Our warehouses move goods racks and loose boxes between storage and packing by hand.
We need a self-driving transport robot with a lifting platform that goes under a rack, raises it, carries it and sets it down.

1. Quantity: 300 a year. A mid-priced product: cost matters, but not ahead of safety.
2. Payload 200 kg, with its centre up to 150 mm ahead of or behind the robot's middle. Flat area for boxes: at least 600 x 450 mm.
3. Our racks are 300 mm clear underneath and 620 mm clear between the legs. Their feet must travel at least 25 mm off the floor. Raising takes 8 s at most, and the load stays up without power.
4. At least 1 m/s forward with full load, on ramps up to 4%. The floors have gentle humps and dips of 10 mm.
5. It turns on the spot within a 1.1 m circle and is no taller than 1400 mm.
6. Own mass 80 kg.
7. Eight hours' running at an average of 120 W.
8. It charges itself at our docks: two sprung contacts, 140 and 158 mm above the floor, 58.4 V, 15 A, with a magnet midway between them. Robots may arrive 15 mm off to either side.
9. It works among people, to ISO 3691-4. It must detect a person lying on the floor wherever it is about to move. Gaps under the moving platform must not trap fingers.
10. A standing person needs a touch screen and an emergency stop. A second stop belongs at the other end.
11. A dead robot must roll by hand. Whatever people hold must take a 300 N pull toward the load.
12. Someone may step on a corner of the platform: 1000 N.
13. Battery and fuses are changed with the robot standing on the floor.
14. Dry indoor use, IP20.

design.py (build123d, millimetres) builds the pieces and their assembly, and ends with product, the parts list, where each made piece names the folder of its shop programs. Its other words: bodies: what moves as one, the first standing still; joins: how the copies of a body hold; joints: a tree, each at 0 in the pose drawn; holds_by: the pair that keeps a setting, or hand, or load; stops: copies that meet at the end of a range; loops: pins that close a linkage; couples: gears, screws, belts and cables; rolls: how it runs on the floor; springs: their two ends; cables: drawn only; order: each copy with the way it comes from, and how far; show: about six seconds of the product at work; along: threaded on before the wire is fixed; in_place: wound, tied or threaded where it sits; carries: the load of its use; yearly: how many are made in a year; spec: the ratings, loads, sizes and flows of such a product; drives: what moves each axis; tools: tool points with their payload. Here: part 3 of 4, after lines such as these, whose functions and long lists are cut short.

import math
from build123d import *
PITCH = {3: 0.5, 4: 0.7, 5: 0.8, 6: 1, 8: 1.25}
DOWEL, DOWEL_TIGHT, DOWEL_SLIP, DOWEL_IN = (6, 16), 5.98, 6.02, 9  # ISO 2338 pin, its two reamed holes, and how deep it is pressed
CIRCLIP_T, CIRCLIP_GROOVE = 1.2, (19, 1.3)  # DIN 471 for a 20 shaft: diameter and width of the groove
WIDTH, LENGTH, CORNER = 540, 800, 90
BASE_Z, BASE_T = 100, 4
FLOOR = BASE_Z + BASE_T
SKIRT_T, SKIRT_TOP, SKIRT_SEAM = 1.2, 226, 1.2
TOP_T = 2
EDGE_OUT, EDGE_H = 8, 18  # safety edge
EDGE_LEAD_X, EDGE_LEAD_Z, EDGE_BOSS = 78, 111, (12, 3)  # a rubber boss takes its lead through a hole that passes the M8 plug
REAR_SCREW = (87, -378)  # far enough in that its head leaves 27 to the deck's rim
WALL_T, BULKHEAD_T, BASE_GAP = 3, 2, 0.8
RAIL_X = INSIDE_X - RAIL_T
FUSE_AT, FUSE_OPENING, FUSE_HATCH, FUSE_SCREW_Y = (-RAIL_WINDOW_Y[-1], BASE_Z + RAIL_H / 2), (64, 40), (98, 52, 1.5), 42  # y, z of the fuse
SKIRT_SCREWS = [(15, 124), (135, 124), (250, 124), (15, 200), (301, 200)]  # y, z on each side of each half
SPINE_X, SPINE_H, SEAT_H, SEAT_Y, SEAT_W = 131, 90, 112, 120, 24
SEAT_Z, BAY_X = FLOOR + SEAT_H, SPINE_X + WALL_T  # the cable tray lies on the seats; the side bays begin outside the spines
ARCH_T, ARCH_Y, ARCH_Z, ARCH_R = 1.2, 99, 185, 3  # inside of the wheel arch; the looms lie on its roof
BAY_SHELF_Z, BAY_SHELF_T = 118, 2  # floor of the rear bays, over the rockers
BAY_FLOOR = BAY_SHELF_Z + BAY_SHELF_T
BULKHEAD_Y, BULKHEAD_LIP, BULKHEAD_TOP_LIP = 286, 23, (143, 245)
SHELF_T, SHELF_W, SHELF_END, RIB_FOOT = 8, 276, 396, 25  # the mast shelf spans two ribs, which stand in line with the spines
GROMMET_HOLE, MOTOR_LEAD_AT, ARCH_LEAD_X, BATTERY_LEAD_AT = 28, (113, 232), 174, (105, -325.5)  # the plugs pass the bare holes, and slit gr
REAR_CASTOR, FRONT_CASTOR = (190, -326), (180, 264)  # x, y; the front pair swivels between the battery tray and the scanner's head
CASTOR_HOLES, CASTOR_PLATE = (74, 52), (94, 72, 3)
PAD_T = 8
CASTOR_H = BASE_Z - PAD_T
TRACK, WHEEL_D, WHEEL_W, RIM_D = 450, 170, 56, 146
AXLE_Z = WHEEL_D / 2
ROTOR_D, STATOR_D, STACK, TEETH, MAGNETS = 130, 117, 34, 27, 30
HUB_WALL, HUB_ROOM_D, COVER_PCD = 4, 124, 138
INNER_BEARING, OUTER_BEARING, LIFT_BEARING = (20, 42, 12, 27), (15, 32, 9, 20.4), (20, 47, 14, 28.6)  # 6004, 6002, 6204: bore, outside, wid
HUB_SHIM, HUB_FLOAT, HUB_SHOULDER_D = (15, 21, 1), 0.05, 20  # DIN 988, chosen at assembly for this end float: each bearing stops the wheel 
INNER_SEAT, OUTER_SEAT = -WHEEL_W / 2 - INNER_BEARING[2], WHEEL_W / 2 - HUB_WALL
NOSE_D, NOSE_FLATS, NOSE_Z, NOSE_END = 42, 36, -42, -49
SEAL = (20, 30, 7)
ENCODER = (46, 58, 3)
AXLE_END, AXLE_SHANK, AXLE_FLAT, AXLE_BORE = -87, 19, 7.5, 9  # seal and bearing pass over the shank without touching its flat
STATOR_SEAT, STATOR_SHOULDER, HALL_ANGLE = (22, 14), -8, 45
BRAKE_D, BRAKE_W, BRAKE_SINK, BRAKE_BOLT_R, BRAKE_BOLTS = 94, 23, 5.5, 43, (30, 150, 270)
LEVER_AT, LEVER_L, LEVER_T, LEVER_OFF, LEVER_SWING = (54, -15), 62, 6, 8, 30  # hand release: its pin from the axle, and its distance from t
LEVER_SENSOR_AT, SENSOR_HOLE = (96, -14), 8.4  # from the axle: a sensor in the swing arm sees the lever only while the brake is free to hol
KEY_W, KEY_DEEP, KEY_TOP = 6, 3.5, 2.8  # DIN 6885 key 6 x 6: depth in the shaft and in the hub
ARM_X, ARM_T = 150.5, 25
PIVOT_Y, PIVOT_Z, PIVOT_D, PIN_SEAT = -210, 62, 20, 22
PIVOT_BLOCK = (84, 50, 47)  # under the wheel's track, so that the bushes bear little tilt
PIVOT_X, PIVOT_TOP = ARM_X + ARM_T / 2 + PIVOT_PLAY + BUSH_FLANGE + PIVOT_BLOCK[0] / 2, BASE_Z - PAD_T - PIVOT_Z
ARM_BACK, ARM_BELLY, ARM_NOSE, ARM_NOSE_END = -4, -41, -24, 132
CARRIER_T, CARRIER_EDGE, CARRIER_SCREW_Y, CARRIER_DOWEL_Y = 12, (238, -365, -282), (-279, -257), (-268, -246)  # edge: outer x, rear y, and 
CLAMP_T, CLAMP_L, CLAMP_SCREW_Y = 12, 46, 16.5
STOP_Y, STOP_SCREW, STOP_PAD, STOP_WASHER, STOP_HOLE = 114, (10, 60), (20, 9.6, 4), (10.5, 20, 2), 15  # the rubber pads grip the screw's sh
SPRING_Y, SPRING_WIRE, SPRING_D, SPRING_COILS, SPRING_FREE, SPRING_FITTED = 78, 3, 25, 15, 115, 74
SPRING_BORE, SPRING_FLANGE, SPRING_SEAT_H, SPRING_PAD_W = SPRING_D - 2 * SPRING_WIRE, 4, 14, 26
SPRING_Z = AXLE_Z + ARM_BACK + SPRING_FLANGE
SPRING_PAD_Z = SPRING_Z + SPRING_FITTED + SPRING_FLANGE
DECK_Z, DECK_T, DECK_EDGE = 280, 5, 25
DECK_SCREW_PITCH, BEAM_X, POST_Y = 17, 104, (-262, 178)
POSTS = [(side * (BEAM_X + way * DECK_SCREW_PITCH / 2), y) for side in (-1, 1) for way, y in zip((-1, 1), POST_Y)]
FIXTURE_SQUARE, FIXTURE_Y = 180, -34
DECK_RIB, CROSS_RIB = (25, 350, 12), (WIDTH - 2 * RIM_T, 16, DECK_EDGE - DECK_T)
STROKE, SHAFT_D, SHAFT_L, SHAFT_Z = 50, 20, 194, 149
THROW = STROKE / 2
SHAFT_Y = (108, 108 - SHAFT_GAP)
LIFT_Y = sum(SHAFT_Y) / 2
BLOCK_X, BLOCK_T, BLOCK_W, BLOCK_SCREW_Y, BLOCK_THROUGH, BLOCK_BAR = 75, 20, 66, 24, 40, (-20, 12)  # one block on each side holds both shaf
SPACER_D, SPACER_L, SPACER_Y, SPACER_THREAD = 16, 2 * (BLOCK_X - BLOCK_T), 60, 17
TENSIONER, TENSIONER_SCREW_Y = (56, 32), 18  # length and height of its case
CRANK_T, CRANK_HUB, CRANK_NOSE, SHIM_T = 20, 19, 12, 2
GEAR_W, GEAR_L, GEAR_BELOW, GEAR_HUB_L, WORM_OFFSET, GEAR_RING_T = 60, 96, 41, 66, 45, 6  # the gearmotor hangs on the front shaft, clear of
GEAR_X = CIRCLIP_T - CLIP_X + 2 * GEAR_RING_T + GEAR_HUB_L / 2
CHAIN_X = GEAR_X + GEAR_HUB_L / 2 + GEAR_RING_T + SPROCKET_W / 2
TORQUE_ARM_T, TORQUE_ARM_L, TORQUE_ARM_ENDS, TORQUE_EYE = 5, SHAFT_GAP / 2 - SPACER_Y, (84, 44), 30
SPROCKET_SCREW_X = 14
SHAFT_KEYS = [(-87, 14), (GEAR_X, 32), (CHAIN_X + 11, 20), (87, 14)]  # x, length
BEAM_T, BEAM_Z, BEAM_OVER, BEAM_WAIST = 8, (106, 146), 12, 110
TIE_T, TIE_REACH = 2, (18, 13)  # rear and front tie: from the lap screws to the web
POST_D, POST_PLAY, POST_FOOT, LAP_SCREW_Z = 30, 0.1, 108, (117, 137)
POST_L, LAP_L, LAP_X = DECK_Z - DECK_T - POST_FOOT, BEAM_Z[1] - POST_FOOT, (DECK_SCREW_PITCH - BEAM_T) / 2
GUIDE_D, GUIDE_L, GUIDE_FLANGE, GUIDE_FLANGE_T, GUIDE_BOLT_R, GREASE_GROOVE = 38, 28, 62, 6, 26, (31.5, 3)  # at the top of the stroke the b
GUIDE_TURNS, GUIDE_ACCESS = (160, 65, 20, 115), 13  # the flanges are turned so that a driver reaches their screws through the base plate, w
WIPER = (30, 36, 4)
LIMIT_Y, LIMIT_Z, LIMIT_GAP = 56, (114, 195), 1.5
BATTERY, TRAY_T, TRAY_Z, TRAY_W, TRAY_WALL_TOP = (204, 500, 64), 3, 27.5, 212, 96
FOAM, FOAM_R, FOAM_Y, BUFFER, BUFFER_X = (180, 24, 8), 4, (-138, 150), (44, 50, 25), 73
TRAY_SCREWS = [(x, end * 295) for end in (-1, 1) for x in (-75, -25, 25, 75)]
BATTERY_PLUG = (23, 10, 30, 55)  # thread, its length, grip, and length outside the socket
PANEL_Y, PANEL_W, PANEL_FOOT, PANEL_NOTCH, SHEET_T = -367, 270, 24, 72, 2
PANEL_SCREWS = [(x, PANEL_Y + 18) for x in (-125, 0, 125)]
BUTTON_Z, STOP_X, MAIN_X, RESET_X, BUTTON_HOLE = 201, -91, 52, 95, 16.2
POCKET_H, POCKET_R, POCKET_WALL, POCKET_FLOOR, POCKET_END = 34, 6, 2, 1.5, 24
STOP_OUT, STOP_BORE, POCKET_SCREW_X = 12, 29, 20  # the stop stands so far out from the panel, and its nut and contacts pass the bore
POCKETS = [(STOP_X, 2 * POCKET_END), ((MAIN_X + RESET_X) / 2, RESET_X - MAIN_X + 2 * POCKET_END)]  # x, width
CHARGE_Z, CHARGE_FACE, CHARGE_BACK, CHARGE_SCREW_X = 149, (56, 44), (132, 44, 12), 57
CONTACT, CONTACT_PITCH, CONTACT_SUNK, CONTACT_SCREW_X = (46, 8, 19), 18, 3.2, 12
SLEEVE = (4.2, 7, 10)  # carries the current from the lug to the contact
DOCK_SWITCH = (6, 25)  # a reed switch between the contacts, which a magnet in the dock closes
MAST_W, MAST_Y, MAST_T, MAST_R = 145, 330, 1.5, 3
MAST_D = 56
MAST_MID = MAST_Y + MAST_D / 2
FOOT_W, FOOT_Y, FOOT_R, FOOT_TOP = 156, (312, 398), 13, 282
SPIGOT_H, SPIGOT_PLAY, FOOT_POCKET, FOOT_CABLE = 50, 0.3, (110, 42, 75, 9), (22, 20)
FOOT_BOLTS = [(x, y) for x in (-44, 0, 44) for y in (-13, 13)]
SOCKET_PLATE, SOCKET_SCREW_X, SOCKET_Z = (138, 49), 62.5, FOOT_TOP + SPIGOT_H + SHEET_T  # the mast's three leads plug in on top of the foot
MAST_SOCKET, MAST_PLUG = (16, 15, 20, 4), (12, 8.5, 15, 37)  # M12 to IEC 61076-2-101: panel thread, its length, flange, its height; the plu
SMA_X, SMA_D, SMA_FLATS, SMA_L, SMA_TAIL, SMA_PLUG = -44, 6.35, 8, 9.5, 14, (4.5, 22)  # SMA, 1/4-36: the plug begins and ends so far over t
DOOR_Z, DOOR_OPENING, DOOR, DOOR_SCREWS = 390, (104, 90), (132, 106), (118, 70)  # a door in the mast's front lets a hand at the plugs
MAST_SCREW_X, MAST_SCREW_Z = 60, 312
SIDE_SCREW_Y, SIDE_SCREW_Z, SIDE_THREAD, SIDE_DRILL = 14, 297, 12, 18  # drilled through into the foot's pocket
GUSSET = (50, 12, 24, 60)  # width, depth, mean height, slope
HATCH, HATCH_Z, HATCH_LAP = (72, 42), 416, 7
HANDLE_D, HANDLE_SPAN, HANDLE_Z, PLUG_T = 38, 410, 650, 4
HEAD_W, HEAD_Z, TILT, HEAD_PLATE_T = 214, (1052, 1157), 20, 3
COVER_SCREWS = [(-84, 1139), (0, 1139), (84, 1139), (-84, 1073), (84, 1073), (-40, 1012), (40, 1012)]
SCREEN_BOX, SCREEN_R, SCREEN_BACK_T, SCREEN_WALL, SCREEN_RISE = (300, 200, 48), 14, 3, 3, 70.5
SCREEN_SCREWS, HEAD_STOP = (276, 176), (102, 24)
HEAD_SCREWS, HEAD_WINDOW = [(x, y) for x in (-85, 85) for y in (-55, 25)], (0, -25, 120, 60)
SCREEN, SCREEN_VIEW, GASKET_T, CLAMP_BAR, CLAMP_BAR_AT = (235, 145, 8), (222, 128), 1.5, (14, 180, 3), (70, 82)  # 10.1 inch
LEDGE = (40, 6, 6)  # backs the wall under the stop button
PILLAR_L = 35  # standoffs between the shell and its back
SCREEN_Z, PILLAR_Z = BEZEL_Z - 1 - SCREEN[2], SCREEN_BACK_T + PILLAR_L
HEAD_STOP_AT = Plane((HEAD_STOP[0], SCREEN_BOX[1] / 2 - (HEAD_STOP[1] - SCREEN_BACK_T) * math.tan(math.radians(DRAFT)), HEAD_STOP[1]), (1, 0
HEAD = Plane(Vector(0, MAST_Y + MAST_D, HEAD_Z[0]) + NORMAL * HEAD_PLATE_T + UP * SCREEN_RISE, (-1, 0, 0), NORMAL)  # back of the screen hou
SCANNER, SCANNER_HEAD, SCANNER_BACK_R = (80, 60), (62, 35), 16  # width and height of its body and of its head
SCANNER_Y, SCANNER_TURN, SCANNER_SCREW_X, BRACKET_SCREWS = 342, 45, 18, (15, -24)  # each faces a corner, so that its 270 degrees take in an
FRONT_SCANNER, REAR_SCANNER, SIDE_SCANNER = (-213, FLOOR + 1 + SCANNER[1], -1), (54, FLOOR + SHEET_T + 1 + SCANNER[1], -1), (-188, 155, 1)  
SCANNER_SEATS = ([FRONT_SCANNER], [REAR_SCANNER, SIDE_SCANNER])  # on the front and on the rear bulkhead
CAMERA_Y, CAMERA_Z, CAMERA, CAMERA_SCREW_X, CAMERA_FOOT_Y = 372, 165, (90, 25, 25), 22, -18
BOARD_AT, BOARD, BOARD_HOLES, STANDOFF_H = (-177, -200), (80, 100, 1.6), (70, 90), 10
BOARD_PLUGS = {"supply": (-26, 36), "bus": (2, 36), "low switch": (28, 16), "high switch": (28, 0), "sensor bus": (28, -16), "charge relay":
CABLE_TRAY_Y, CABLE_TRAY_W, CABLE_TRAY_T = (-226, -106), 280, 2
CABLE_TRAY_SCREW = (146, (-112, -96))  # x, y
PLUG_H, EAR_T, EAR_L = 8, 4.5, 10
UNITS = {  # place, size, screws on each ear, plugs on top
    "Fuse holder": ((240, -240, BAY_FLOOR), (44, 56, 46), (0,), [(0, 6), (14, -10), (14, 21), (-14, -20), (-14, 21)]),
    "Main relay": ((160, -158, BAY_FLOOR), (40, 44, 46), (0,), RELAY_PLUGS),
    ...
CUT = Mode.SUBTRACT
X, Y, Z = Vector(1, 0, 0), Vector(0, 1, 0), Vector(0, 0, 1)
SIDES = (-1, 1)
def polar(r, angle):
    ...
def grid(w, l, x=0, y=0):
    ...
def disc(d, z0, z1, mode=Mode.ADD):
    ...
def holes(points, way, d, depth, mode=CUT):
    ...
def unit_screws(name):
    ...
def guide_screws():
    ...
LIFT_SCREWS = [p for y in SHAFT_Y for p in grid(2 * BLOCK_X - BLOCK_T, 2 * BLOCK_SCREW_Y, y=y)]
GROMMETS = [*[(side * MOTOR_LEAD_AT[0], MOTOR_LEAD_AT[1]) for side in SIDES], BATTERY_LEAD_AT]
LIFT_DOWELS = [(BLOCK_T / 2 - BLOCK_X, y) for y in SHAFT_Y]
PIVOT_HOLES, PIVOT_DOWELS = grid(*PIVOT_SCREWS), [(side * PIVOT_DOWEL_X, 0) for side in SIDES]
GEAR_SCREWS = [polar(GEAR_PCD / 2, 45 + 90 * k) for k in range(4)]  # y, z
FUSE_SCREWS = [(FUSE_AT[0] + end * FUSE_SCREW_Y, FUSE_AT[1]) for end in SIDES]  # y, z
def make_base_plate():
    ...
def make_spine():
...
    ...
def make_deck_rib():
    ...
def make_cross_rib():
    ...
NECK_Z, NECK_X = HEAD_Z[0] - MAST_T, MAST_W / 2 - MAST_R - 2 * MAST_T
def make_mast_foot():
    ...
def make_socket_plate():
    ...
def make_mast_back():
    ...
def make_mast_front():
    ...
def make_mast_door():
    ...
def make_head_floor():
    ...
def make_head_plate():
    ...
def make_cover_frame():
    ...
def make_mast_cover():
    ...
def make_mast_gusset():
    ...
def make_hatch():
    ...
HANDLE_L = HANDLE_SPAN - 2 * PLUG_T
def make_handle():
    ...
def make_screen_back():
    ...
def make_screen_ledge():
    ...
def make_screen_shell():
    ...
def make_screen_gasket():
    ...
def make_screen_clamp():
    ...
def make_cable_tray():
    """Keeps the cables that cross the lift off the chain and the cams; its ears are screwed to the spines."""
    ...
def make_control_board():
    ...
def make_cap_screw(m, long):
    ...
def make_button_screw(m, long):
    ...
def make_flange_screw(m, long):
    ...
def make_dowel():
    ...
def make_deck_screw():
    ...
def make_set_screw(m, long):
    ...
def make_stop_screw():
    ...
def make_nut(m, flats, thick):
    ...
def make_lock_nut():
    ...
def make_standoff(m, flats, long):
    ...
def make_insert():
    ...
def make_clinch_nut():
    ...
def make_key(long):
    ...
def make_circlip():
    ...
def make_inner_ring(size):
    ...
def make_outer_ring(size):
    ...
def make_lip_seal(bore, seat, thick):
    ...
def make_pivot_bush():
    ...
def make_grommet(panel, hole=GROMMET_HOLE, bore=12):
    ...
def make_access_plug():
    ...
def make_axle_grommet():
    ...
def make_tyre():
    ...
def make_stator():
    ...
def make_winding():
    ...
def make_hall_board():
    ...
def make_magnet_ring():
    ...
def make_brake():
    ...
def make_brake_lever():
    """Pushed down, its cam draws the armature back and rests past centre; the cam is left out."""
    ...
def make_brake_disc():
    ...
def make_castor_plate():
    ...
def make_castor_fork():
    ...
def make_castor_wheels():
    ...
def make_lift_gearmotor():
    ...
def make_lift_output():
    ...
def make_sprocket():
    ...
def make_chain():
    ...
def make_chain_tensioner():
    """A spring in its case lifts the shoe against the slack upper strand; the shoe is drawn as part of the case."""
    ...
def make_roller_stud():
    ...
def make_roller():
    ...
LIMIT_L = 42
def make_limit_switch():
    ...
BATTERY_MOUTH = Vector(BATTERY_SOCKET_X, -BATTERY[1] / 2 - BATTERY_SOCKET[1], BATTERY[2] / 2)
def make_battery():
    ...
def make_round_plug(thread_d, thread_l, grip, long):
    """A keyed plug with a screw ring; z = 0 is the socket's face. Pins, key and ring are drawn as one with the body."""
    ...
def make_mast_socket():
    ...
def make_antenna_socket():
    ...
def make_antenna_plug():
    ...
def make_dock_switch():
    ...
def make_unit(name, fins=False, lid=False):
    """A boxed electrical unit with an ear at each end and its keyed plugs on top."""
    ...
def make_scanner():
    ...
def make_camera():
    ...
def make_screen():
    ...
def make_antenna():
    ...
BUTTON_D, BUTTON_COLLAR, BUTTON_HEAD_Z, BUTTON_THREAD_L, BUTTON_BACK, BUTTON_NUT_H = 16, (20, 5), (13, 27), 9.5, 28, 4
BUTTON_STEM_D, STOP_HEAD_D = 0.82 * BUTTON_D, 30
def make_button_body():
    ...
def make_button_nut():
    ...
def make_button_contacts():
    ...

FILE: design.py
def make_button_head(d):
    with BuildPart() as head:
        disc(d, *BUTTON_HEAD_Z)
        fillet(head.edges().group_by(Axis.Z)[-1], 7)
        fillet(head.edges().group_by(Axis.Z)[0], 1.5)
        disc(BUTTON_STEM_D, BUTTON_COLLAR[1] - 0.8, BUTTON_HEAD_Z[0])
    return head.part


def make_stop_head():
    r = 0.19 * STOP_HEAD_D
    with BuildPart() as head:
        add(make_button_head(STOP_HEAD_D))
        with BuildSketch(Plane.XY.offset(BUTTON_HEAD_Z[1])):  # arrows that show the way to turn
            for a in (0, 120, 240):
                SlotArc(CenterArc((0, 0), r, a, 60), 1.05)
                with Locations(Location(polar(r, a), a + 30)):
                    RegularPolygon(2.1, 3)
        extrude(amount=-0.7, mode=CUT)
    return head.part


def make_charge_lug():
    with BuildPart() as lug:
        with BuildSketch():
            SlotCenterPoint((7, 0), (14, 0), 8)
            Circle(2.15, mode=CUT)
        extrude(amount=0.8)
        holes([(8, 0, 3.2)], X, 5.6, 10, Mode.ADD)
    return lug.part


def make_handle_plug():
    with BuildPart() as plug:
        disc(HANDLE_D, 0, PLUG_T)
        fillet(plug.edges().group_by(Axis.Z)[-1], 3)
        disc(HANDLE_D - 2 * MAST_T + 0.9, -14, 0)
        disc(HANDLE_D - 8, -14, 0, CUT)
    return plug.part


def make_safety_edge():
    x, y = WIDTH / 2, LENGTH / 2
    with BuildPart() as edge:
        with BuildLine() as path:
            FilletPolyline((x, SKIRT_SEAM / 2), (x, y), (-x, y), (-x, SKIRT_SEAM / 2), radius=CORNER)
        with BuildSketch(Plane.XZ.offset(-SKIRT_SEAM / 2)) as profile:
            with Locations((x, 0)):
                Rectangle(EDGE_OUT, EDGE_H, align=Align.MIN)
            fillet(profile.vertices().group_by(Axis.X)[-1], 4)
        sweep(path=path.wire())
        holes([(EDGE_LEAD_X, y, EDGE_LEAD_Z - BASE_Z)], -Y, *EDGE_BOSS, Mode.ADD)
    return edge.part


# Places. Copy 1 of a pair is on the left (-x), copy 2 on the right.


def at(point, way=Z, across=None):
    return Plane(origin=point, x_dir=across, z_dir=way).location


def outward(side, x, y, z):
    """A place whose z points out to that side of the robot, and whose y points up."""
    return at((side * x, y, z), X * side, Y * side)


TURNED = (Location(), Rot(0, 0, 180))
HUBS = [outward(side, TRACK / 2, 0, AXLE_Z) for side in SIDES]
CASTORS = [Pos(side * x, y, CASTOR_H) for side in SIDES for x, y in (REAR_CASTOR, FRONT_CASTOR)]  # 1 and 3 ride on the swing arms
PINS = [outward(side, ARM_X - ARM_T / 2, PIVOT_Y, PIVOT_Z) for side in SIDES]
PIVOTS = [Pos(side * PIVOT_X, PIVOT_Y, PIVOT_Z) for side in SIDES]
LEVERS = [Pos(side * (ARM_X + ARM_T / 2 + LEVER_OFF + LEVER_T / 2 + 0.1), LEVER_AT[0], AXLE_Z + LEVER_AT[1]) for side in SIDES]
LEVER_SENSOR_X = ARM_X + ARM_T / 2 + LEVER_OFF - LIMIT_GAP
LEVER_SENSORS = [outward(side, 0, LEVER_SENSOR_AT[0], AXLE_Z + LEVER_SENSOR_AT[1]) for side in SIDES]
STOPS = [Pos(side * ARM_X, STOP_Y, BASE_Z - STOP_SCREW[1]) for side in SIDES]
SPRINGS = [Pos(side * ARM_X, SPRING_Y, SPRING_Z) for side in SIDES]
SPRING_SEATS = [at((side * ARM_X, SPRING_Y, z), way) for z, way in ((AXLE_Z + ARM_BACK, Z), (SPRING_PAD_Z, -Z)) for side in SIDES]  # 1 and 2 ride on the swing arms
SPACER_YS = [LIFT_Y + SPACER_Y, LIFT_Y - SPACER_Y]
TORQUE_ARM = outward(1, GEAR_X - GEAR_W / 2 - TORQUE_ARM_T, SHAFT_Y[0], SHAFT_Z)
GEAR_RINGS = [GEAR_X - GEAR_HUB_L / 2 - 2 * GEAR_RING_T, GEAR_X - GEAR_HUB_L / 2 - GEAR_RING_T, GEAR_X + GEAR_HUB_L / 2]
BLOCKS = [outward(side, BLOCK_X, y, SHAFT_Z) for y in SHAFT_Y for side in SIDES]
ROLLERS = [p * Pos(0, -THROW, SHIM_T + CRANK_T) for p in BLOCKS]
SPROCKETS = [outward(1, CHAIN_X, y, SHAFT_Z) for y in SHAFT_Y]
LAPS = [at((x, y, 0), Z, X if math.copysign(BEAM_X, x) > x else -X) for x, y in POSTS]
KEY_Z, KEY_FACE = SHAFT_Z + SHAFT_D / 2 - KEY_DEEP, SHAFT_D / 2 - KEY_DEEP + KEY_W
LIMITS = [outward(-1, BEAM_X + BEAM_T / 2 + LIMIT_GAP, LIMIT_Y, z) for z in LIMIT_Z]
LIMIT_WALL = SPINE_X - BEAM_X - BEAM_T / 2 - LIMIT_GAP
CHARGE = at((0, -LENGTH / 2, CHARGE_Z), -Y, X)
CHARGE_REAR = -SKIRT_T - CHARGE_BACK[2]
BUTTONS = [at((x, PANEL_Y - POCKET_FLOOR - out, BUTTON_Z), -Y, X) for x, out in ((STOP_X, STOP_OUT), (MAIN_X, 0), (RESET_X, 0))]
SCREEN_AT = HEAD.location
HEAD_BUTTON = SCREEN_AT * HEAD_STOP_AT.location
HEAD_BUTTON_WAY = Plane(HEAD_BUTTON).z_dir
MAST = Pos(0, MAST_Y, 0)
MAST_SOCKETS = [Pos(x, MAST_MID, SOCKET_Z) for x in (FOOT_CABLE[0], -FOOT_CABLE[0], SMA_X)]  # stop button, screen, antenna
DOOR_AT = at((0, MAST_Y + MAST_D, DOOR_Z), Y, X)
BATTERY_PLUG_AT = at(BATTERY_MOUTH + Z * (TRAY_Z + TRAY_T), -Y)
BRACKETS = [t * at((x, BULKHEAD_Y + BULKHEAD_T, z), Z * up, X * up) for t, seats in zip(TURNED, SCANNER_SEATS) for x, z, up in seats]
SCANNERS = [t * at((x, SCANNER_Y, z), Z * up, X * up) * Rot(0, 0, up * SCANNER_TURN) for t, seats in zip(TURNED, SCANNER_SEATS) for x, z, up in seats]
TOP_Z = SKIRT_TOP + TOP_T
CLINCH_NUTS = [  # the sheet that each is pressed into, and its place
    *[(wall, t * Pos(0, BULKHEAD_Y, FLOOR) * at(place, way)) for wall, t, seats in zip(("Bulkhead-1", "Rear bulkhead-1"), TURNED, SCANNER_SEATS) for place, way in bulkhead_nuts(seats)],
    *[("Switch panel-1", at((side * REAR_SCREW[0], REAR_SCREW[1], SKIRT_TOP - SHEET_T), -Z)) for side in SIDES],
    *[("Camera bracket-1", Pos(side * CAMERA_SCREW_X, CAMERA_Y + CAMERA_FOOT_Y, FLOOR + SHEET_T)) for side in SIDES],
    *[("Head plate-1", SCREEN_AT * at((x, y, -HEAD_PLATE_T), -Z)) for x, y in HEAD_SCREWS],
    *[("Mast front-1", DOOR_AT * at((x, y, -MAST_T), -Z)) for x, y in grid(*DOOR_SCREWS)],
]

if __name__ == "__main__":
    axle, battery_pad, block_housing, castor_pad, charge_contact = make_axle(), make_battery_pad(), make_bearing_block(), make_castor_pad(), make_charge_contact()
    clamp, crank, deck_rib, guide, carrier, pivot_block = make_axle_clamp(), make_crank_cam(), make_deck_rib(), make_guide_bush(), make_castor_carrier(), make_pivot_block()
    arm, beam, cover, pin, post, rib, spacer = make_swing_arm(), make_lift_beam(), make_hub_cover(), make_pivot_pin(), make_lift_post(), make_mast_rib(), make_lift_spacer()
    scanner_bracket, screen_clamp, shaft, shell, spine = make_scanner_bracket(), make_screen_clamp(), make_lift_shaft(), make_hub_shell(), make_spine()
    stop_pad, wheel_arch, dowel, circlip, shim = make_stop_pad(), make_wheel_arch(), make_dowel(), make_circlip(), make_ring(SHAFT_D + 0.1, 28, SHIM_T)
    spring, spring_seat, spring_pad = make_wheel_spring(), make_spring_seat(), make_spring_pad()
    pivot_pad, cross_rib, side_rail, clinch_nut, contacts = make_pivot_pad(), make_cross_rib(), make_side_rail(), make_clinch_nut(), make_button_contacts()
    stator, winding, hall, magnets, tyre, brake, lining = make_stator(), make_winding(), make_hall_board(), make_magnet_ring(), make_tyre(), make_brake(), make_brake_disc()
    castor_plate, castor_fork, castor_wheels = make_castor_plate(), make_castor_fork(), make_castor_wheels()
    sprocket, stud, roller, scanner, edge, plug = make_sprocket(), make_roller_stud(), make_roller(), make_scanner(), make_safety_edge(), make_handle_plug()
    button, button_nut, red_head = make_button_body(), make_button_nut(), make_stop_head()
    insert, key_20, limit_nut, deck_screw = make_insert(), make_key(20), make_nut(8, 13, 4), make_deck_screw()
    m3x6, m4x6, m4x8, m4x12 = make_button_screw(3, 6), make_button_screw(4, 6), make_button_screw(4, 8), make_button_screw(4, 12)
    m5x12, m6x16, guide_screw, tray_screw = make_button_screw(5, 12), make_button_screw(6, 16), make_flange_screw(5, 8), make_flange_screw(6, 10)
    m8x12, m8x25, mast_socket, mast_plug = make_button_screw(8, 12), make_button_screw(8, 25), make_mast_socket(), make_round_plug(*MAST_PLUG)
    cap = {size: make_cap_screw(*size) for size in ((3, 8), (4, 20), (4, 30), (6, 25), (6, 30), (6, 55), (8, 16), (8, 35), (8, 40))}
    assembly = Compound(children=[
        Pos(0, 0, BASE_Z) * make_base_plate(),  # Base plate-1
        *[t * Pos(SPINE_X, 0, FLOOR) * spine for t in TURNED[::-1]],  # Spine
        Pos(0, BULKHEAD_Y, FLOOR) * make_bulkhead(),  # Bulkhead-1
        TURNED[1] * Pos(0, BULKHEAD_Y, FLOOR) * make_rear_bulkhead(),  # Rear bulkhead-1
        *[t * wheel_arch for t in TURNED[::-1]],  # Wheel arch
        *[t * Pos(ARCH_LEAD_X, 0, ARCH_Z) * make_grommet(ARCH_T) for t in TURNED[::-1]],  # Arch grommet
        *[t * Pos(RAIL_X, 0, BASE_Z) * side_rail for t in TURNED[::-1]],  # Side rail
        Pos(0, 0, BAY_SHELF_Z) * make_control_shelf(),  # Control shelf-1
        Pos(0, 0, BAY_SHELF_Z) * make_power_shelf(),  # Power shelf-1
        *[p * Pos(0, 0, PIVOT_TOP) * pivot_pad for p in PIVOTS],  # Pivot pad
        *[at((side * ARM_X, SPRING_Y, SPRING_PAD_Z), Z, X * side) * spring_pad for side in SIDES],  # Spring pad
        *[p * clinch_nut for _, p in CLINCH_NUTS],  # Clinch nut
        *[p * castor_pad for p in CASTORS[1::2]],  # Castor pad
        *[Pos(side * (SPINE_X + WALL_T / 2), BULKHEAD_Y + BULKHEAD_T, FLOOR) * rib for side in SIDES],  # Mast rib
        Pos(0, MAST_MID, SKIRT_TOP - SHELF_T) * make_mast_shelf(),  # Mast shelf-1
        *[Pos(x, y, BASE_Z) * make_grommet(BASE_T) for x, y in GROMMETS],  # Grommet

        *[p * castor_plate for p in CASTORS],  # Castor plate
        *[p * castor_fork for p in CASTORS],  # Castor fork
        *[p * castor_wheels for p in CASTORS],  # Castor wheels
        *[p * at((x, y, -CASTOR_PLATE[2]), -Z) * m8x12 for p in CASTORS[1::2] for x, y in grid(*CASTOR_HOLES)],  # Castor screw
        *[p * at((x, y, -CASTOR_PLATE[2]), -Z) * cap[8, 16] for p in CASTORS[::2] for x, y in grid(*CASTOR_HOLES)],  # Rear castor screw

        *[p * axle for p in HUBS],  # Axle
        *[p * Pos(0, 0, AXLE_END) * make_axle_grommet() for p in HUBS],  # Axle grommet
        *[p * at((0, STATOR_SEAT[0] / 2 - KEY_DEEP, AXLE_KEY_Z), Y, Z) * make_key(AXLE_KEY_L) for p in HUBS],  # Stator key
        *[p * Pos(0, 0, SHIM_SEAT) * make_ring(HUB_SHIM[0] + 0.1, *HUB_SHIM[1:]) for p in HUBS],  # Hub shim
        *[p * stator for p in HUBS],  # Stator
        *[p * winding for p in HUBS],  # Stator winding
        *[p * Rot(0, 0, -HALL_ANGLE) * hall for p in HUBS],  # Hall board
        *[p * shell for p in HUBS],  # Hub shell
        *[p * magnets for p in HUBS],  # Magnet ring
        *[p * tyre for p in HUBS],  # Tyre
        *[p * cover for p in HUBS],  # Hub cover
        *[p * Pos(0, 0, OUTER_SEAT) * make_inner_ring(OUTER_BEARING) for p in HUBS],  # Shell bearing inner
        *[p * Pos(0, 0, OUTER_SEAT) * make_outer_ring(OUTER_BEARING) for p in HUBS],  # Shell bearing outer
        *[p * Pos(0, 0, INNER_SEAT) * make_inner_ring(INNER_BEARING) for p in HUBS],  # Cover bearing inner
        *[p * Pos(0, 0, INNER_SEAT) * make_outer_ring(INNER_BEARING) for p in HUBS],  # Cover bearing outer
        *[p * Pos(0, 0, NOSE_END + 1) * make_lip_seal(*SEAL) for p in HUBS],  # Hub seal
        *[p * Pos(0, 0, -HALF - 1) * make_ring(*ENCODER) for p in HUBS],  # Encoder ring
        *[p * at((x, y, -HALF - HUB_WALL), -Z) * m4x12 for p in HUBS for x, y in COVER_BOLTS],  # Hub screw
        *[p * brake for p in HUBS],  # Wheel brake
        *[p * lining for p in HUBS],  # Brake disc
        *[p * make_brake_lever() for p in LEVERS],  # Brake lever
        *[p * Pos(0, 0, LEVER_SENSOR_X - LIMIT_L) * make_limit_switch() for p in LEVER_SENSORS],  # Lever sensor
        *[p * Pos(0, 0, z) * limit_nut for p in LEVER_SENSORS for z in (ARM_X - ARM_T / 2 - 4, ARM_X + ARM_T / 2)],  # Sensor nut
        *[p * Pos(*polar(BRAKE_BOLT_R, a), AXLE_FLAT_END + BRAKE_W - BRAKE_SINK) * cap[4, 30] for p in HUBS for a in BRAKE_BOLTS],  # Brake screw

        *[Pos(side * ARM_X, 0, AXLE_Z) * arm for side in SIDES],  # Swing arm
        *[Pos(side * ARM_X, 0, AXLE_Z + AXLE_FLAT) * clamp for side in SIDES],  # Axle clamp
        *[Pos(side * ARM_X, end * CLAMP_SCREW_Y, AXLE_Z + AXLE_FLAT + CLAMP_T) * cap[6, 25] for side in SIDES for end in SIDES],  # Clamp screw
        *[at((0, 0, CASTOR_H + CARRIER_T / 2), Z * side, X * side) * carrier for side in SIDES],  # Castor carrier
        *[Pos(side * ARM_X, y, CASTOR_H + CARRIER_T) * m8x25 for side in SIDES for y in CARRIER_SCREW_Y],  # Carrier screw
        *[Pos(side * ARM_X, y, CASTOR_H - DOWEL_IN) * dowel for side in SIDES for y in CARRIER_DOWEL_Y],  # Carrier dowel
        *[p * pin for p in PINS],  # Pivot pin
        *[p * pivot_block for p in PIVOTS],  # Pivot block
        *[p * at((face * PIVOT_BLOCK[0] / 2, 0, 0), X * face) * make_pivot_bush() for p in PIVOTS for face in SIDES],  # Pivot bush
        *[p * Pos(0, 0, PIN_CLIP_Z - SHIM_T) * shim for p in PINS],  # Pin shim
        *[p * Pos(0, 0, PIN_CLIP_Z) * circlip for p in PINS],  # Pin clip
        *[p * Pos(x, y, PIVOT_TOP + PAD_T - DOWEL[1]) * dowel for p in PIVOTS for x, y in PIVOT_DOWELS],  # Pivot dowel
        *[p * at((x, y, PIVOT_TOP - PIVOT_BLOCK[2]), -Z) * cap[6, 55] for p in PIVOTS for x, y in PIVOT_HOLES],  # Pivot screw
        *[p * at((0, 0, 0), -Z) * make_stop_screw() for p in STOPS],  # Stop screw
        *[p * make_ring(*STOP_WASHER) for p in STOPS],  # Stop washer
        *[p * Pos(0, 0, z) * stop_pad for z in (STOP_SCREW[1] - STOP_PAD[2], STOP_WASHER[2]) for p in STOPS],  # Stop pad
        *[p * Pos(0, 0, STOP_SCREW[1] + BASE_T) * make_lock_nut() for p in STOPS],  # Stop nut
        *[p * spring for p in SPRINGS],  # Wheel spring
        *[p * spring_seat for p in SPRING_SEATS],  # Spring seat
        *[p * Pos(0, 0, SPRING_SEAT_H) * cap[6, 25] for p in SPRING_SEATS],  # Seat screw
        Pos(0, 0, SEAT_Z) * make_cable_tray(),  # Cable tray-1
        *[Pos(side * CABLE_TRAY_SCREW[0], y, SEAT_Z + CABLE_TRAY_T) * m4x6 for side in SIDES for y in CABLE_TRAY_SCREW[1]],  # Cable tray screw

        *[Pos(0, y, SHAFT_Z) * shaft for y in SHAFT_Y],  # Lift shaft
        *[outward(side, BLOCK_X, LIFT_Y, SHAFT_Z) * block_housing for side in SIDES],  # Bearing block
        *[Pos(x, y, BASE_Z) * dowel for x, y in LIFT_DOWELS],  # Lift dowel
        *[outward(1, -SPACER_L / 2, y, SHAFT_Z) * spacer for y in SPACER_YS],  # Lift spacer
        *[outward(side, BLOCK_X, y, SHAFT_Z) * cap[8, 35] for side in SIDES for y in SPACER_YS],  # Spacer screw
        *[p * Pos(0, 0, -LIFT_BEARING[2] - CIRCLIP_T) * circlip for p in BLOCKS],  # Shaft clip
        *[p * Pos(0, 0, -LIFT_BEARING[2]) * make_inner_ring(LIFT_BEARING) for p in BLOCKS],  # Lift bearing inner
        *[p * Pos(0, 0, -LIFT_BEARING[2]) * make_outer_ring(LIFT_BEARING) for p in BLOCKS],  # Lift bearing outer
        *[p * shim for p in BLOCKS],  # Shim
        *[Pos(x, y, KEY_Z) * make_key(long) for y in SHAFT_Y for x, long in SHAFT_KEYS[::3]],  # Crank key
        *[p * Pos(0, 0, SHIM_T) * crank for p in BLOCKS],  # Crank cam
        *[p * at((0, KEY_FACE + 6, SHIM_T + CRANK_T / 2), Y) * make_set_screw(5, 6) for p in BLOCKS],  # Crank set screw
        *[p * stud for p in ROLLERS],  # Roller stud
        *[p * roller for p in ROLLERS],  # Cam roller
        Pos(GEAR_X, SHAFT_Y[0], KEY_Z) * make_key(SHAFT_KEYS[1][1]),  # Gear key-1
        Pos(GEAR_X, SHAFT_Y[0], SHAFT_Z) * make_lift_gearmotor(),  # Lift gearmotor-1
        Pos(GEAR_X, SHAFT_Y[0], SHAFT_Z) * make_lift_output(),  # Lift gearmotor output-1
        *[outward(1, x, SHAFT_Y[0], SHAFT_Z) * make_ring(SHAFT_D + 0.1, 28, GEAR_RING_T) for x in GEAR_RINGS],  # Gear ring
        TORQUE_ARM * make_torque_arm(),  # Torque arm-1
        TORQUE_ARM * Pos(-TORQUE_ARM_L, 0, 0) * make_grommet(TORQUE_ARM_T, TORQUE_EYE, SPACER_D),  # Torque bush-1
        *[TORQUE_ARM * at((x, y, 0), -Z) * m6x16 for x, y in GEAR_SCREWS],  # Torque arm screw
        *[Pos(SHAFT_KEYS[2][0], y, KEY_Z) * key_20 for y in SHAFT_Y],  # Sprocket key
        *[p * sprocket for p in SPROCKETS],  # Sprocket
        *[p * at((0, KEY_FACE + 10, SPROCKET_SCREW_X), Y) * make_set_screw(6, 10) for p in SPROCKETS],  # Sprocket set screw
        SPROCKETS[0] * make_chain(),  # Chain-1
        outward(1, SPACER_L / 2, LIFT_Y, SHAFT_Z) * make_chain_tensioner(),  # Chain tensioner-1
        *[outward(1, BLOCK_X, LIFT_Y + end * TENSIONER_SCREW_Y, SHAFT_Z) * cap[6, 30] for end in SIDES],  # Tensioner screw
        *[at((x, y, BASE_Z), -Z) * m6x16 for x, y in LIFT_SCREWS],  # Lift screw
        *[at((side * BEAM_X - BEAM_T / 2, 0, 0), X, Y) * beam for side in SIDES],  # Lift beam
        *[p * Pos(0, 0, POST_FOOT) * post for p in LAPS],  # Lift post
        Pos(0, POST_Y[0], 0) * make_rear_tie(),  # Rear tie-1
        Pos(0, POST_Y[1], 0) * make_front_tie(),  # Front tie-1
        *[p * at((LAP_X + BEAM_T + TIE_T, 0, z), X) * cap[6, 25] for p in LAPS for z in LAP_SCREW_Z],  # Post screw
        *[Location((x, y, TOP_Z), turn) * guide for (x, y), turn in zip(POSTS, GUIDE_TURNS)],  # Guide bush
        *[Pos(x, y, TOP_Z + GUIDE_FLANGE_T - WIPER[2]) * make_lip_seal(*WIPER) for x, y in POSTS],  # Wiper
        *[at((x, y, SKIRT_TOP), -Z) * guide_screw for x, y in guide_screws()],  # Guide screw
        *[Pos(x, y, BASE_Z) * make_access_plug() for x, y in guide_screws() if abs(x) > TRAY_W / 2],  # Access plug
        *[p * make_limit_switch() for p in LIMITS],  # Limit switch
        *[p * Pos(0, 0, z) * limit_nut for p in LIMITS for z in (LIMIT_WALL - 4, LIMIT_WALL + WALL_T)],  # Switch nut

        Pos(0, 0, DECK_Z) * make_deck_plate(),  # Deck plate-1
        Pos(0, 0, DECK_Z - DECK_T) * make_deck_rim(),  # Deck rim-1
        Pos(0, 0, DECK_Z - DECK_T) * make_deck_apron(),  # Deck apron-1
        Pos(0, 0, DECK_Z - DECK_EDGE) * make_apron_lip(),  # Apron lip-1
        *[Pos(side * FIXTURE_SQUARE / 2, FIXTURE_Y, DECK_Z - DECK_T - DECK_RIB[2]) * deck_rib for side in SIDES],  # Deck rib
        *[Pos(0, FIXTURE_Y + end * (DECK_RIB[1] + CROSS_RIB[1]) / 2, DECK_Z - DECK_EDGE) * cross_rib for end in SIDES],  # Cross rib
        *[Pos(x, y, DECK_Z) * deck_screw for x, y in DECK_SCREWS],  # Deck screw

        Pos(0, 0, TRAY_Z) * make_battery_tray(),  # Battery tray-1
        Pos(0, 0, TRAY_Z + TRAY_T) * make_battery(),  # Battery-1
        *[Pos(0, y, TRAY_Z + TRAY_T + BATTERY[2]) * battery_pad for y in FOAM_Y],  # Battery pad
        *[at((side * BUFFER_X, end * BATTERY[1] / 2, TRAY_Z + TRAY_T + BATTERY[2] / 2), Y * end, X) * make_battery_buffer() for end in SIDES for side in SIDES],  # Battery buffer
        BATTERY_PLUG_AT * make_round_plug(*BATTERY_PLUG),  # Battery plug-1
        *[at((x, y, BASE_Z - TRAY_T), -Z) * tray_screw for x, y in TRAY_SCREWS],  # Tray screw
        Pos(*UNITS["Fuse holder"][0]) * make_unit("Fuse holder", lid=True),  # Fuse holder-1
        Pos(*UNITS["Main relay"][0]) * make_unit("Main relay"),  # Main relay-1
        Pos(*UNITS["Precharge relay"][0]) * make_unit("Precharge relay", fins=True),  # Precharge relay-1
        Pos(*UNITS["Drive contactor"][0]) * make_unit("Drive contactor"),  # Drive contactor-1
        Pos(*UNITS["Charge diode"][0]) * make_unit("Charge diode", fins=True),  # Charge diode-1
        Pos(*UNITS["Charge relay"][0]) * make_unit("Charge relay"),  # Charge relay-1
        Pos(*UNITS["Converter"][0]) * make_unit("Converter", fins=True),  # Converter-1
        Pos(*UNITS["Lift drive"][0]) * make_unit("Lift drive", fins=True),  # Lift drive-1
        Pos(*UNITS["Wheel drive"][0]) * make_unit("Wheel drive", fins=True),  # Wheel drive-1
        Pos(*UNITS["Computer"][0]) * make_unit("Computer", fins=True),  # Computer-1

        Pos(*UNITS["Safety relay"][0]) * make_unit("Safety relay"),  # Safety relay-1
        Pos(*UNITS["Inertial sensor"][0]) * make_unit("Inertial sensor"),  # Inertial sensor-1
        Pos(*UNITS["Speaker"][0]) * make_unit("Speaker"),  # Speaker-1
        *[Pos(x, y, UNITS[name][0][2] + EAR_T) * cap[3, 8] for name in UNITS for x, y in unit_screws(name)],  # Unit screw
        *[Pos(x, y, BAY_FLOOR) * make_standoff(3, 5.5, STANDOFF_H) for x, y in grid(*BOARD_HOLES, *BOARD_AT)],  # Standoff
        Pos(*BOARD_AT, BAY_FLOOR + STANDOFF_H) * make_control_board(),  # Control board-1
        *[Pos(x, y, BAY_FLOOR + STANDOFF_H + BOARD[2]) * m3x6 for x, y in grid(*BOARD_HOLES, *BOARD_AT)],  # Board screw

        *[p * scanner_bracket for p in BRACKETS],  # Scanner bracket
        *[p * scanner for p in SCANNERS],  # Scanner
        *[p * at((side * SCANNER_SCREW_X, 0, -SHEET_T), -Z) * m3x6 for p in SCANNERS for side in SIDES],  # Sensor screw
        *[at((side * CAMERA_SCREW_X, CAMERA_Y - SHEET_T, CAMERA_Z), -Y) * m3x6 for side in SIDES],  # Sensor screw
        *[p * at((side * BRACKET_SCREWS[0], SHEET_T, BRACKET_SCREWS[1]), Y) * m4x8 for p in BRACKETS[::2] for side in SIDES],  # Bracket screw
        *[at((side * CAMERA_SCREW_X, CAMERA_Y + CAMERA_FOOT_Y, BASE_Z), -Z) * m4x8 for side in SIDES],  # Bracket screw
        *[BRACKETS[1] * at((side * BRACKET_SCREWS[0], SHEET_T, BRACKET_SCREWS[1]), Y) * m4x6 for side in SIDES],  # Rear bracket screw
        Pos(0, CAMERA_Y, FLOOR) * make_camera_bracket(),  # Camera bracket-1
        at((0, CAMERA_Y, CAMERA_Z), Y, X) * make_camera(),  # Depth camera-1

        Pos(0, PANEL_Y, FLOOR) * make_switch_panel(),  # Switch panel-1
        *[Pos(x, y, FLOOR + SHEET_T) * m4x6 for x, y in PANEL_SCREWS],  # Panel screw
        at((POCKETS[0][0], PANEL_Y, BUTTON_Z), -Y, X) * make_stop_pocket(),  # Stop pocket-1
        *[at((STOP_X + side * POCKET_SCREW_X, PANEL_Y + SHEET_T, BUTTON_Z), Y) * m4x8 for side in SIDES],  # Pocket screw
        at((POCKETS[1][0], PANEL_Y, BUTTON_Z), -Y, X) * make_switch_pocket(),  # Switch pocket-1
        *[p * button for p in (BUTTONS[0], HEAD_BUTTON)],  # Stop button
        *[p * red_head for p in (BUTTONS[0], HEAD_BUTTON)],  # Stop button head
        BUTTONS[1] * button,  # Main switch-1
        BUTTONS[1] * make_button_head(26),  # Main switch head-1
        BUTTONS[2] * button,  # Reset button-1
        BUTTONS[2] * make_button_head(29),  # Reset button head-1
        *[p * Pos(0, 0, -POCKET_FLOOR) * button_nut for p in BUTTONS],  # Button nut
        HEAD_BUTTON * Pos(0, 0, SHEET_T - SCREEN_WALL) * button_nut,  # Button nut-4
        *[p * contacts for p in (BUTTONS[0], HEAD_BUTTON)],  # Stop button contacts
        BUTTONS[1] * contacts,  # Main switch contacts-1
        BUTTONS[2] * contacts,  # Reset button contacts-1
        CHARGE * make_charge_block(),  # Charge block-1
        *[CHARGE * Pos(0, side * CONTACT_PITCH / 2, -CONTACT_SUNK) * charge_contact for side in SIDES],  # Charge contact
        *[CHARGE * Pos(CONTACT_SCREW_X, side * CONTACT_PITCH / 2, CHARGE_REAR) * make_ring(*SLEEVE) for side in SIDES],  # Contact sleeve
        *[CHARGE * at((CONTACT_SCREW_X, side * CONTACT_PITCH / 2, CHARGE_REAR), -Z, X) * make_charge_lug() for side in SIDES],  # Charge lug
        *[CHARGE * at((x, y, CHARGE_REAR - 0.8 * (x > 0)), -Z) * cap[4, 20] for x, y in grid(2 * CONTACT_SCREW_X, CONTACT_PITCH)],  # Contact screw
        *[CHARGE * Pos(side * CHARGE_SCREW_X, 0, 0) * m4x12 for side in SIDES],  # Charge block screw
        CHARGE * make_dock_switch(),  # Dock switch-1
        CHARGE * at((0, 0, CHARGE_REAR), -Z, X) * make_nut(DOCK_SWITCH[0], 10, 3),  # Dock switch nut-1

        Pos(0, 0, BASE_Z) * make_rear_skirt(),  # Rear skirt-1
        Pos(0, 0, BASE_Z) * make_front_skirt(),  # Front skirt-1
        *[outward(side, WIDTH / 2, end * y, z) * m4x6 for side in SIDES for end in SIDES for y, z in SKIRT_SCREWS],  # Skirt screw
        outward(1, WIDTH / 2, *FUSE_AT) * make_fuse_hatch(),  # Fuse hatch-1
        *[outward(1, WIDTH / 2 + FUSE_HATCH[2], y, z) * m4x6 for y, z in FUSE_SCREWS],  # Hatch screw
        *[t * Pos(0, 0, BASE_Z) * edge for t in TURNED],  # Safety edge
        Pos(0, 0, SKIRT_TOP) * make_top_plate(),  # Top plate-1
        *[Pos(x, y, TOP_Z) * m4x6 for x, y in top_screws()],  # Top screw

        Pos(0, MAST_MID, SKIRT_TOP) * make_mast_foot(),  # Mast foot-1
        *[Pos(x, MAST_MID + y, FOOT_TOP + SPIGOT_H - FOOT_POCKET[2]) * cap[8, 40] for x, y in FOOT_BOLTS],  # Foot screw
        Pos(0, MAST_MID, SOCKET_Z - SHEET_T) * make_socket_plate(),  # Socket plate-1
        *[Pos(side * SOCKET_SCREW_X, MAST_MID, SOCKET_Z) * m4x8 for side in SIDES],  # Socket plate screw
        MAST_SOCKETS[0] * mast_socket,  # Stop socket-1
        MAST_SOCKETS[1] * mast_socket,  # Screen socket-1
        *[p * at((0, 0, -SHEET_T), -Z, X) * make_nut(MAST_SOCKET[0], 19, 3) for p in MAST_SOCKETS[:2]],  # Socket nut
        MAST_SOCKETS[2] * make_antenna_socket(),  # Antenna socket-1
        MAST_SOCKETS[2] * make_nut(SMA_D, SMA_FLATS, 2),  # Antenna nut-1
        MAST_SOCKETS[0] * Pos(0, 0, MAST_SOCKET[3]) * mast_plug,  # Stop plug-1
        MAST_SOCKETS[1] * Pos(0, 0, MAST_SOCKET[3]) * mast_plug,  # Screen plug-1
        MAST_SOCKETS[2] * make_antenna_plug(),  # Antenna plug-1
        MAST * make_mast_back(),  # Mast back-1
        MAST * make_mast_front(),  # Mast front-1
        MAST * Pos(0, 0, NECK_Z) * make_head_floor(),  # Head floor-1
        MAST * Pos(0, MAST_T, 0) * make_cover_frame(),  # Cover frame-1
        MAST * Pos(0, -GUSSET[1] / 2, FOOT_TOP) * make_mast_gusset(),  # Mast gusset-1
        SCREEN_AT * make_head_plate(),  # Head plate-1
        at((-HANDLE_L / 2, MAST_MID, HANDLE_Z), X, Z) * make_handle(),  # Handle-1
        *[outward(side, HANDLE_L / 2, MAST_MID, HANDLE_Z) * plug for side in SIDES],  # Handle plug
        MAST * at((0, MAST_T, HATCH_Z), Y, X) * make_hatch(),  # Hatch-1
        MAST * at((0, MAST_T + SHEET_T, HATCH_Z), Y, X) * make_antenna(),  # Antenna-1
        *[at((side * MAST_SCREW_X, MAST_MID + end * MAST_D / 2, MAST_SCREW_Z), Y * end) * m5x12 for end in SIDES for side in SIDES],  # Mast screw
        *[outward(side, MAST_W / 2, MAST_MID + end * SIDE_SCREW_Y, SIDE_SCREW_Z) * m5x12 for side in SIDES for end in SIDES],  # Mast screw
        DOOR_AT * make_mast_door(),  # Mast door-1
        *[DOOR_AT * Pos(x, y, MAST_T) * m4x6 for x, y in grid(*DOOR_SCREWS)],  # Door screw
        MAST * make_mast_cover(),  # Mast cover-1
        *[MAST * at((x, 0, z), -Y) * m3x6 for x, z in COVER_SCREWS],  # Cover screw
        SCREEN_AT * make_screen_back(),  # Screen back-1
        SCREEN_AT * Pos(HEAD_STOP[0], (SCREEN_BOX[1] - LEDGE[1]) / 2 - SCREEN_WALL - 0.7, SCREEN_BACK_T) * make_screen_ledge(),  # Screen ledge-1
        *[SCREEN_AT * Pos(x, y, SCREEN_BACK_T) * m4x8 for x, y in HEAD_SCREWS],  # Head screw
        SCREEN_AT * make_screen_shell(),  # Screen shell-1
        *[SCREEN_AT * at((x, y, PILLAR_Z), -Z) * insert for x, y in grid(*SCREEN_SCREWS)],  # Insert
        *[SCREEN_AT * at((x, y, SCREEN_Z), -Z) * insert for x, y in grid(2 * CLAMP_BAR_AT[0], 2 * CLAMP_BAR_AT[1])],  # Insert
        *[SCREEN_AT * at((x, y, PILLAR_Z), -Z) * make_standoff(4, 7, PILLAR_L) for x, y in grid(*SCREEN_SCREWS)],  # Shell standoff
        SCREEN_AT * Pos(0, 0, SCREEN_Z + SCREEN[2]) * make_screen_gasket(),  # Screen gasket-1
        SCREEN_AT * Pos(0, 0, SCREEN_Z) * make_screen(),  # Touch screen-1
        *[SCREEN_AT * Pos(side * CLAMP_BAR_AT[0], 0, SCREEN_Z - CLAMP_BAR[2]) * screen_clamp for side in SIDES],  # Screen clamp
        *[SCREEN_AT * at((x, y, SCREEN_Z - CLAMP_BAR[2]), -Z) * m4x8 for x, y in grid(2 * CLAMP_BAR_AT[0], 2 * CLAMP_BAR_AT[1])],  # Screen clamp screw
        *[SCREEN_AT * at((x, y, 0), -Z) * m4x8 for x, y in grid(*SCREEN_SCREWS)],  # Shell screw
    ])


# Wiring


def cable(d, colour, *corners, start="chassis", carried=0):
    """A cable along straight runs, bent at each corner to 3.4 times its diameter; so many of its first runs are carried by the body start."""
    p = [Vector(c) for c in corners]
    ways = [(b - a).normalized() for a, b in zip(p, p[1:])]
    stops = [(p[0], ways[0])]
    for corner, before, after in zip(p[1:], ways, ways[1:]):
        back = 3.4 * d * math.tan(math.radians(before.get_angle(after)) / 2)
        stops += [(corner - before * back, before), (corner + after * back, after)]
    stops.append((p[-1], ways[-1]))
    return {"d": d, "finish": colour + " rubber", "through": [[start if k < 2 * carried else "chassis", list(q), list(way)] for k, (q, way) in enumerate(stops)]}


def plug_of(name, k):
    if name == "Control board":
        return Vector(BOARD_AT) + Vector(*BOARD_PLUGS[k], BAY_FLOOR + STANDOFF_H + BOARD[2] + 7)
    place, (_, _, high), _, plugs = UNITS[name]
    return Vector(place) + Vector(*plugs[k], high + PLUG_H)


def down_to(end, z, *via):
    """Along a lane under the top plate at the height z, or at a via's own height, then down into a plug."""
    return [*[(*v, z)[:3] for v in via], (end.X, end.Y, z), end]


def arch(start, end, z, *via):
    start = Vector(start)
    return [start, (start.X, start.Y, (*via[0], z)[2] if via else z), *down_to(end, z, *via)]


def on_screen(x, y, z):
    return HEAD.from_local_coords((x, y, z))


def down_the_mast(x):
    """From the head, through the handle tube, and by a slack bow to its plug."""
    return [(x, MAST_MID - 8, 1073), (x, MAST_MID - 8, 1030), (x, MAST_MID, HANDLE_Z + 50), (x, MAST_MID, 560), (2.8 * x, MAST_MID, 495), (x, MAST_MID, 430), (x, MAST_MID, SOCKET_Z + MAST_SOCKET[3] + MAST_PLUG[3])]


def down_the_foot(x, z):
    return [(x, MAST_MID, SOCKET_Z - MAST_SOCKET[1]), (x, MAST_MID, z)]


def wheel_cables(k, side):
    """The jacket ends inside the axle; the sleeved phases and sensor cores turn out through its slot, which is then potted."""
    on_arm, hub, (x, y) = {"start": ("left arm", "right arm")[k]}, Plane(HUBS[k]).from_local_coords, MOTOR_LEAD_AT
    jacket, turn, brake_x = INNER_SEAT, -STACK / 2 - 2.5, side * ARCH_LEAD_X
    return [
        cable(4, "orange", *map(hub, ((-1.5, -1.2, jacket), (-1.5, -1.2, turn), (-1.5, 40, turn))), **on_arm, carried=2),
        cable(2.5, "grey", *map(hub, ((2, -1.2, jacket), (2, -1.2, turn), (2, 20, turn), (20, 24, turn))), **on_arm, carried=3),
        cable(7, "black", hub((0, 0, jacket)), (side * x, 0, AXLE_Z), (side * x, 60, AXLE_Z - 28), (side * x, y - 70, AXLE_Z - 26), (side * x, y + 2, AXLE_Z - 15), *down_to(plug_of("Wheel drive", k), 174, (side * x, y + 2)), **on_arm, carried=1),
        cable(3, "black", (brake_x, 20, AXLE_Z + 42), (brake_x, 26, 142), (brake_x, 22, 156), (brake_x, 2, 168), *down_to(plug_of("Wheel drive", 3 + k), 202, (brake_x, 2), (side * 172, 110), (side * 156, 215)), **on_arm, carried=1),
    ]


def lever_lead(side):
    """From the sensor's back, along the motor's cable and up through its grommet."""
    (x, y), at_y, z = MOTOR_LEAD_AT, LEVER_SENSOR_AT[0], AXLE_Z + LEVER_SENSOR_AT[1]
    return [(side * (LEVER_SENSOR_X - LIMIT_L), at_y, z), (side * x, at_y, z), (side * x, at_y + 40, z + 2), (side * x, y - 40, z + 13), (side * x, y - 4, z + 13), (side * x, y - 4, 156)]


def battery_lead():
    """A loop under the base plate lets the plug be drawn."""
    (x, y), end = BATTERY_LEAD_AT, BATTERY_PLUG_AT.position - Y * BATTERY_PLUG[3]
    return [end, end - Y * 34, (x - 14, end.Y - 36, 46), (x, y, 72), (x, y, 130), (0, y, 205)]


def charge_lead(side, y, x):
    z, back = CHARGE_Z + side * CONTACT_PITCH / 2, -LENGTH / 2 - CHARGE_REAR + 3.2
    return [(CONTACT_SCREW_X + 18, back, z), (60, back, z), (60, y, z), (x, y, z)]


def edge_lead(end):
    return [(end * EDGE_LEAD_X, end * (LENGTH / 2 - back), EDGE_LEAD_Z) for back in (EDGE_BOSS[1], 12)]


def scanner_back(k, across, z, out):
    """A socket in the scanner's back, and a point so far behind it."""
    return [Plane(SCANNERS[k]).from_local_coords((across, -SCANNER[0] / 2 - back, z)) for back in (0, out)]


def front_scanner_lead(across, z, y):
    """Out of its back, up, and through the bulkhead's window."""
    socket, bend = scanner_back(0, across, SCANNER[1] / 2, 19)
    return [socket, bend, (bend.X, bend.Y, z), (bend.X, y, z)]


def rear_scanner_lead(across, z, x):
    """Out of its back, and rising toward the rear bulkhead's left window."""
    socket, bend = scanner_back(1, across, SCANNER[1] / 2, 15)
    return [socket, bend, (x, bend.Y, z)]


def side_scanner_lead(z, x):
    """Out of its back and along the rear bulkhead."""
    socket, bend = scanner_back(2, 14, z - SIDE_SCANNER[1], 15)
    return [socket, bend, (x, bend.Y, z)]


def behind(x, out=0):
    return x, PANEL_Y - POCKET_FLOOR - out + BUTTON_BACK, BUTTON_Z


def limit_end(k):
    return -BEAM_X - BEAM_T / 2 - LIMIT_GAP - LIMIT_L, LIMIT_Y, LIMIT_Z[k]


ON_TRAY = SEAT_Z + CABLE_TRAY_T + 2
TRAY_LANES = [CABLE_TRAY_Y[1] - 13 - 5 * k for k in range(4)]


# Names for the product


def copies(name, *numbers):
    """Copies by number; a single number n with a minus sign stands for 1 to n."""
    return [f"{name}-{k}" for k in (range(1, 1 - numbers[0]) if numbers[0] < 0 else numbers)]


def share(name, k, each):
    """The copies that belong to the k-th of several like assemblies."""
    return copies(name, *range((k - 1) * each + 1, k * each + 1))


def one(k, *names):
    return [f"{name}-{k}" for name in names]


def put(names, way=None, travel=40):
    step = {"put": [names] if isinstance(names, str) else names}
    return step if way is None else {**step, "from": list(way), "travel": travel}


def put_by(name, *moves):
    """The moves run from its place outward."""
    return {"put": [name], "path": [list(move) for move in moves]}


def group(name, *steps):
    return {"group": name, "steps": list(steps)}


def with_nuts(sheet):
    return group(sheet, put(sheet), *[put(f"Clinch nut-{k}", Plane(p).z_dir, 10) for k, (holder, p) in enumerate(CLINCH_NUTS, 1) if holder == sheet])


def made(material, finish):
    return {"material": material, "finish": finish}


def bought(name, material, finish, grams, *threads):
    return {"bought": name, "material": material, "finish": finish, "grams": grams, **({"threads": list(threads)} if threads else {})}


def thread(male, d, start, end, pitch=None):
    return {"male": male, "d": d, "pitch": pitch or PITCH[d], "from": list(start), "to": list(end)}


def standard(name, finish="zinc steel"):
    return {"bought": name, "finish": finish}


def hub_motor_steps(k, out):
    return [
        group(f"rotor {k}", put(f"Hub shell-{k}"), put(one(k, "Shell bearing inner", "Shell bearing outer"), -out, 70), put(f"Magnet ring-{k}", -out, 60), put(f"Tyre-{k}", out, 80)),
        group(f"hub cover {k}", put(f"Hub cover-{k}"), put(f"Hub seal-{k}", out), put(one(k, "Cover bearing inner", "Cover bearing outer"), out), put(f"Encoder ring-{k}", out)),
        group(f"hub motor {k}", put(f"Axle-{k}"), put(f"Stator key-{k}", Z), put(one(k, "Stator", "Stator winding", "Hall board"), out, 80), put(f"Axle grommet-{k}", -out), put(f"Hub shim-{k}", out),
              put(f"@rotor {k}", out, 90), put(f"@hub cover {k}", -out, 90), put(share("Hub screw", k, 6), -out)),
        group(f"pivot block {k}", put(f"Pivot block-{k}"), put(f"Pivot bush-{2 * k - 1}", -X), put(f"Pivot bush-{2 * k}", X)),
        group(f"drive unit {k}", put(f"Swing arm-{k}"), put(f"Pivot pin-{k}", -out, 130), put(share("Carrier dowel", k, 2), Z), put(f"Castor carrier-{k}", Z), put(share("Carrier screw", k, 2), Z),
              put(f"Lever sensor-{k}", -out, 60), put(f"Sensor nut-{2 * k - 1}", -out), put(f"Sensor nut-{2 * k}", out), put(f"Spring seat-{k}", Z), put(f"Seat screw-{k}", Z),
              put(f"@pivot block {k}", out, 110), put(f"Pin shim-{k}", out), put(f"Pin clip-{k}", out), put(one(k, "Wheel brake", "Brake disc", "Brake lever"), out), put(share("Brake screw", k, 3), out),
              put(f"@hub motor {k}", out, 80), put(f"Axle clamp-{k}", Z, 50), put(share("Clamp screw", k, 2), Z)),
    ]


def lift_shaft_steps(k):
    gear = [put("Gear key-1", Z), put("@gearmotor", -X, 130), put("Gear ring-3", X, 90), put("Gear ring-2", -X, 60), put("Gear ring-1", -X, 60)] if k == 1 else []
    return group(f"lift shaft {k}", put(f"Lift shaft-{k}"), *gear, put(f"Sprocket key-{k}", Z), put(f"Sprocket-{k}", X, 90), put(f"Sprocket set screw-{k}", Z), put(f"Shaft clip-{2 * k - 1}", -X), put(f"Shaft clip-{2 * k}", X))


def crank_steps(n, out):
    """The press bears on the inner ring; the outer ring slides into its seat."""
    return [put(one(n, "Lift bearing inner", "Lift bearing outer"), out), put(f"Shim-{n}", out), put(f"Crank key-{n}", Z), put(f"Crank cam-{n}", out), put(f"Crank set screw-{n}", Z), put(one(n, "Roller stud", "Cam roller"), out)]


STEEL, THIN, ALUMINIUM, SHEET_ALUMINIUM = "mild steel S235", "steel DC01", "aluminium 6061-T6", "aluminium 5052-H32"
WHITE, BLACK, FRAME_GREY = "#ece2d4 paint", "#2b2926 paint", "dark grey paint"
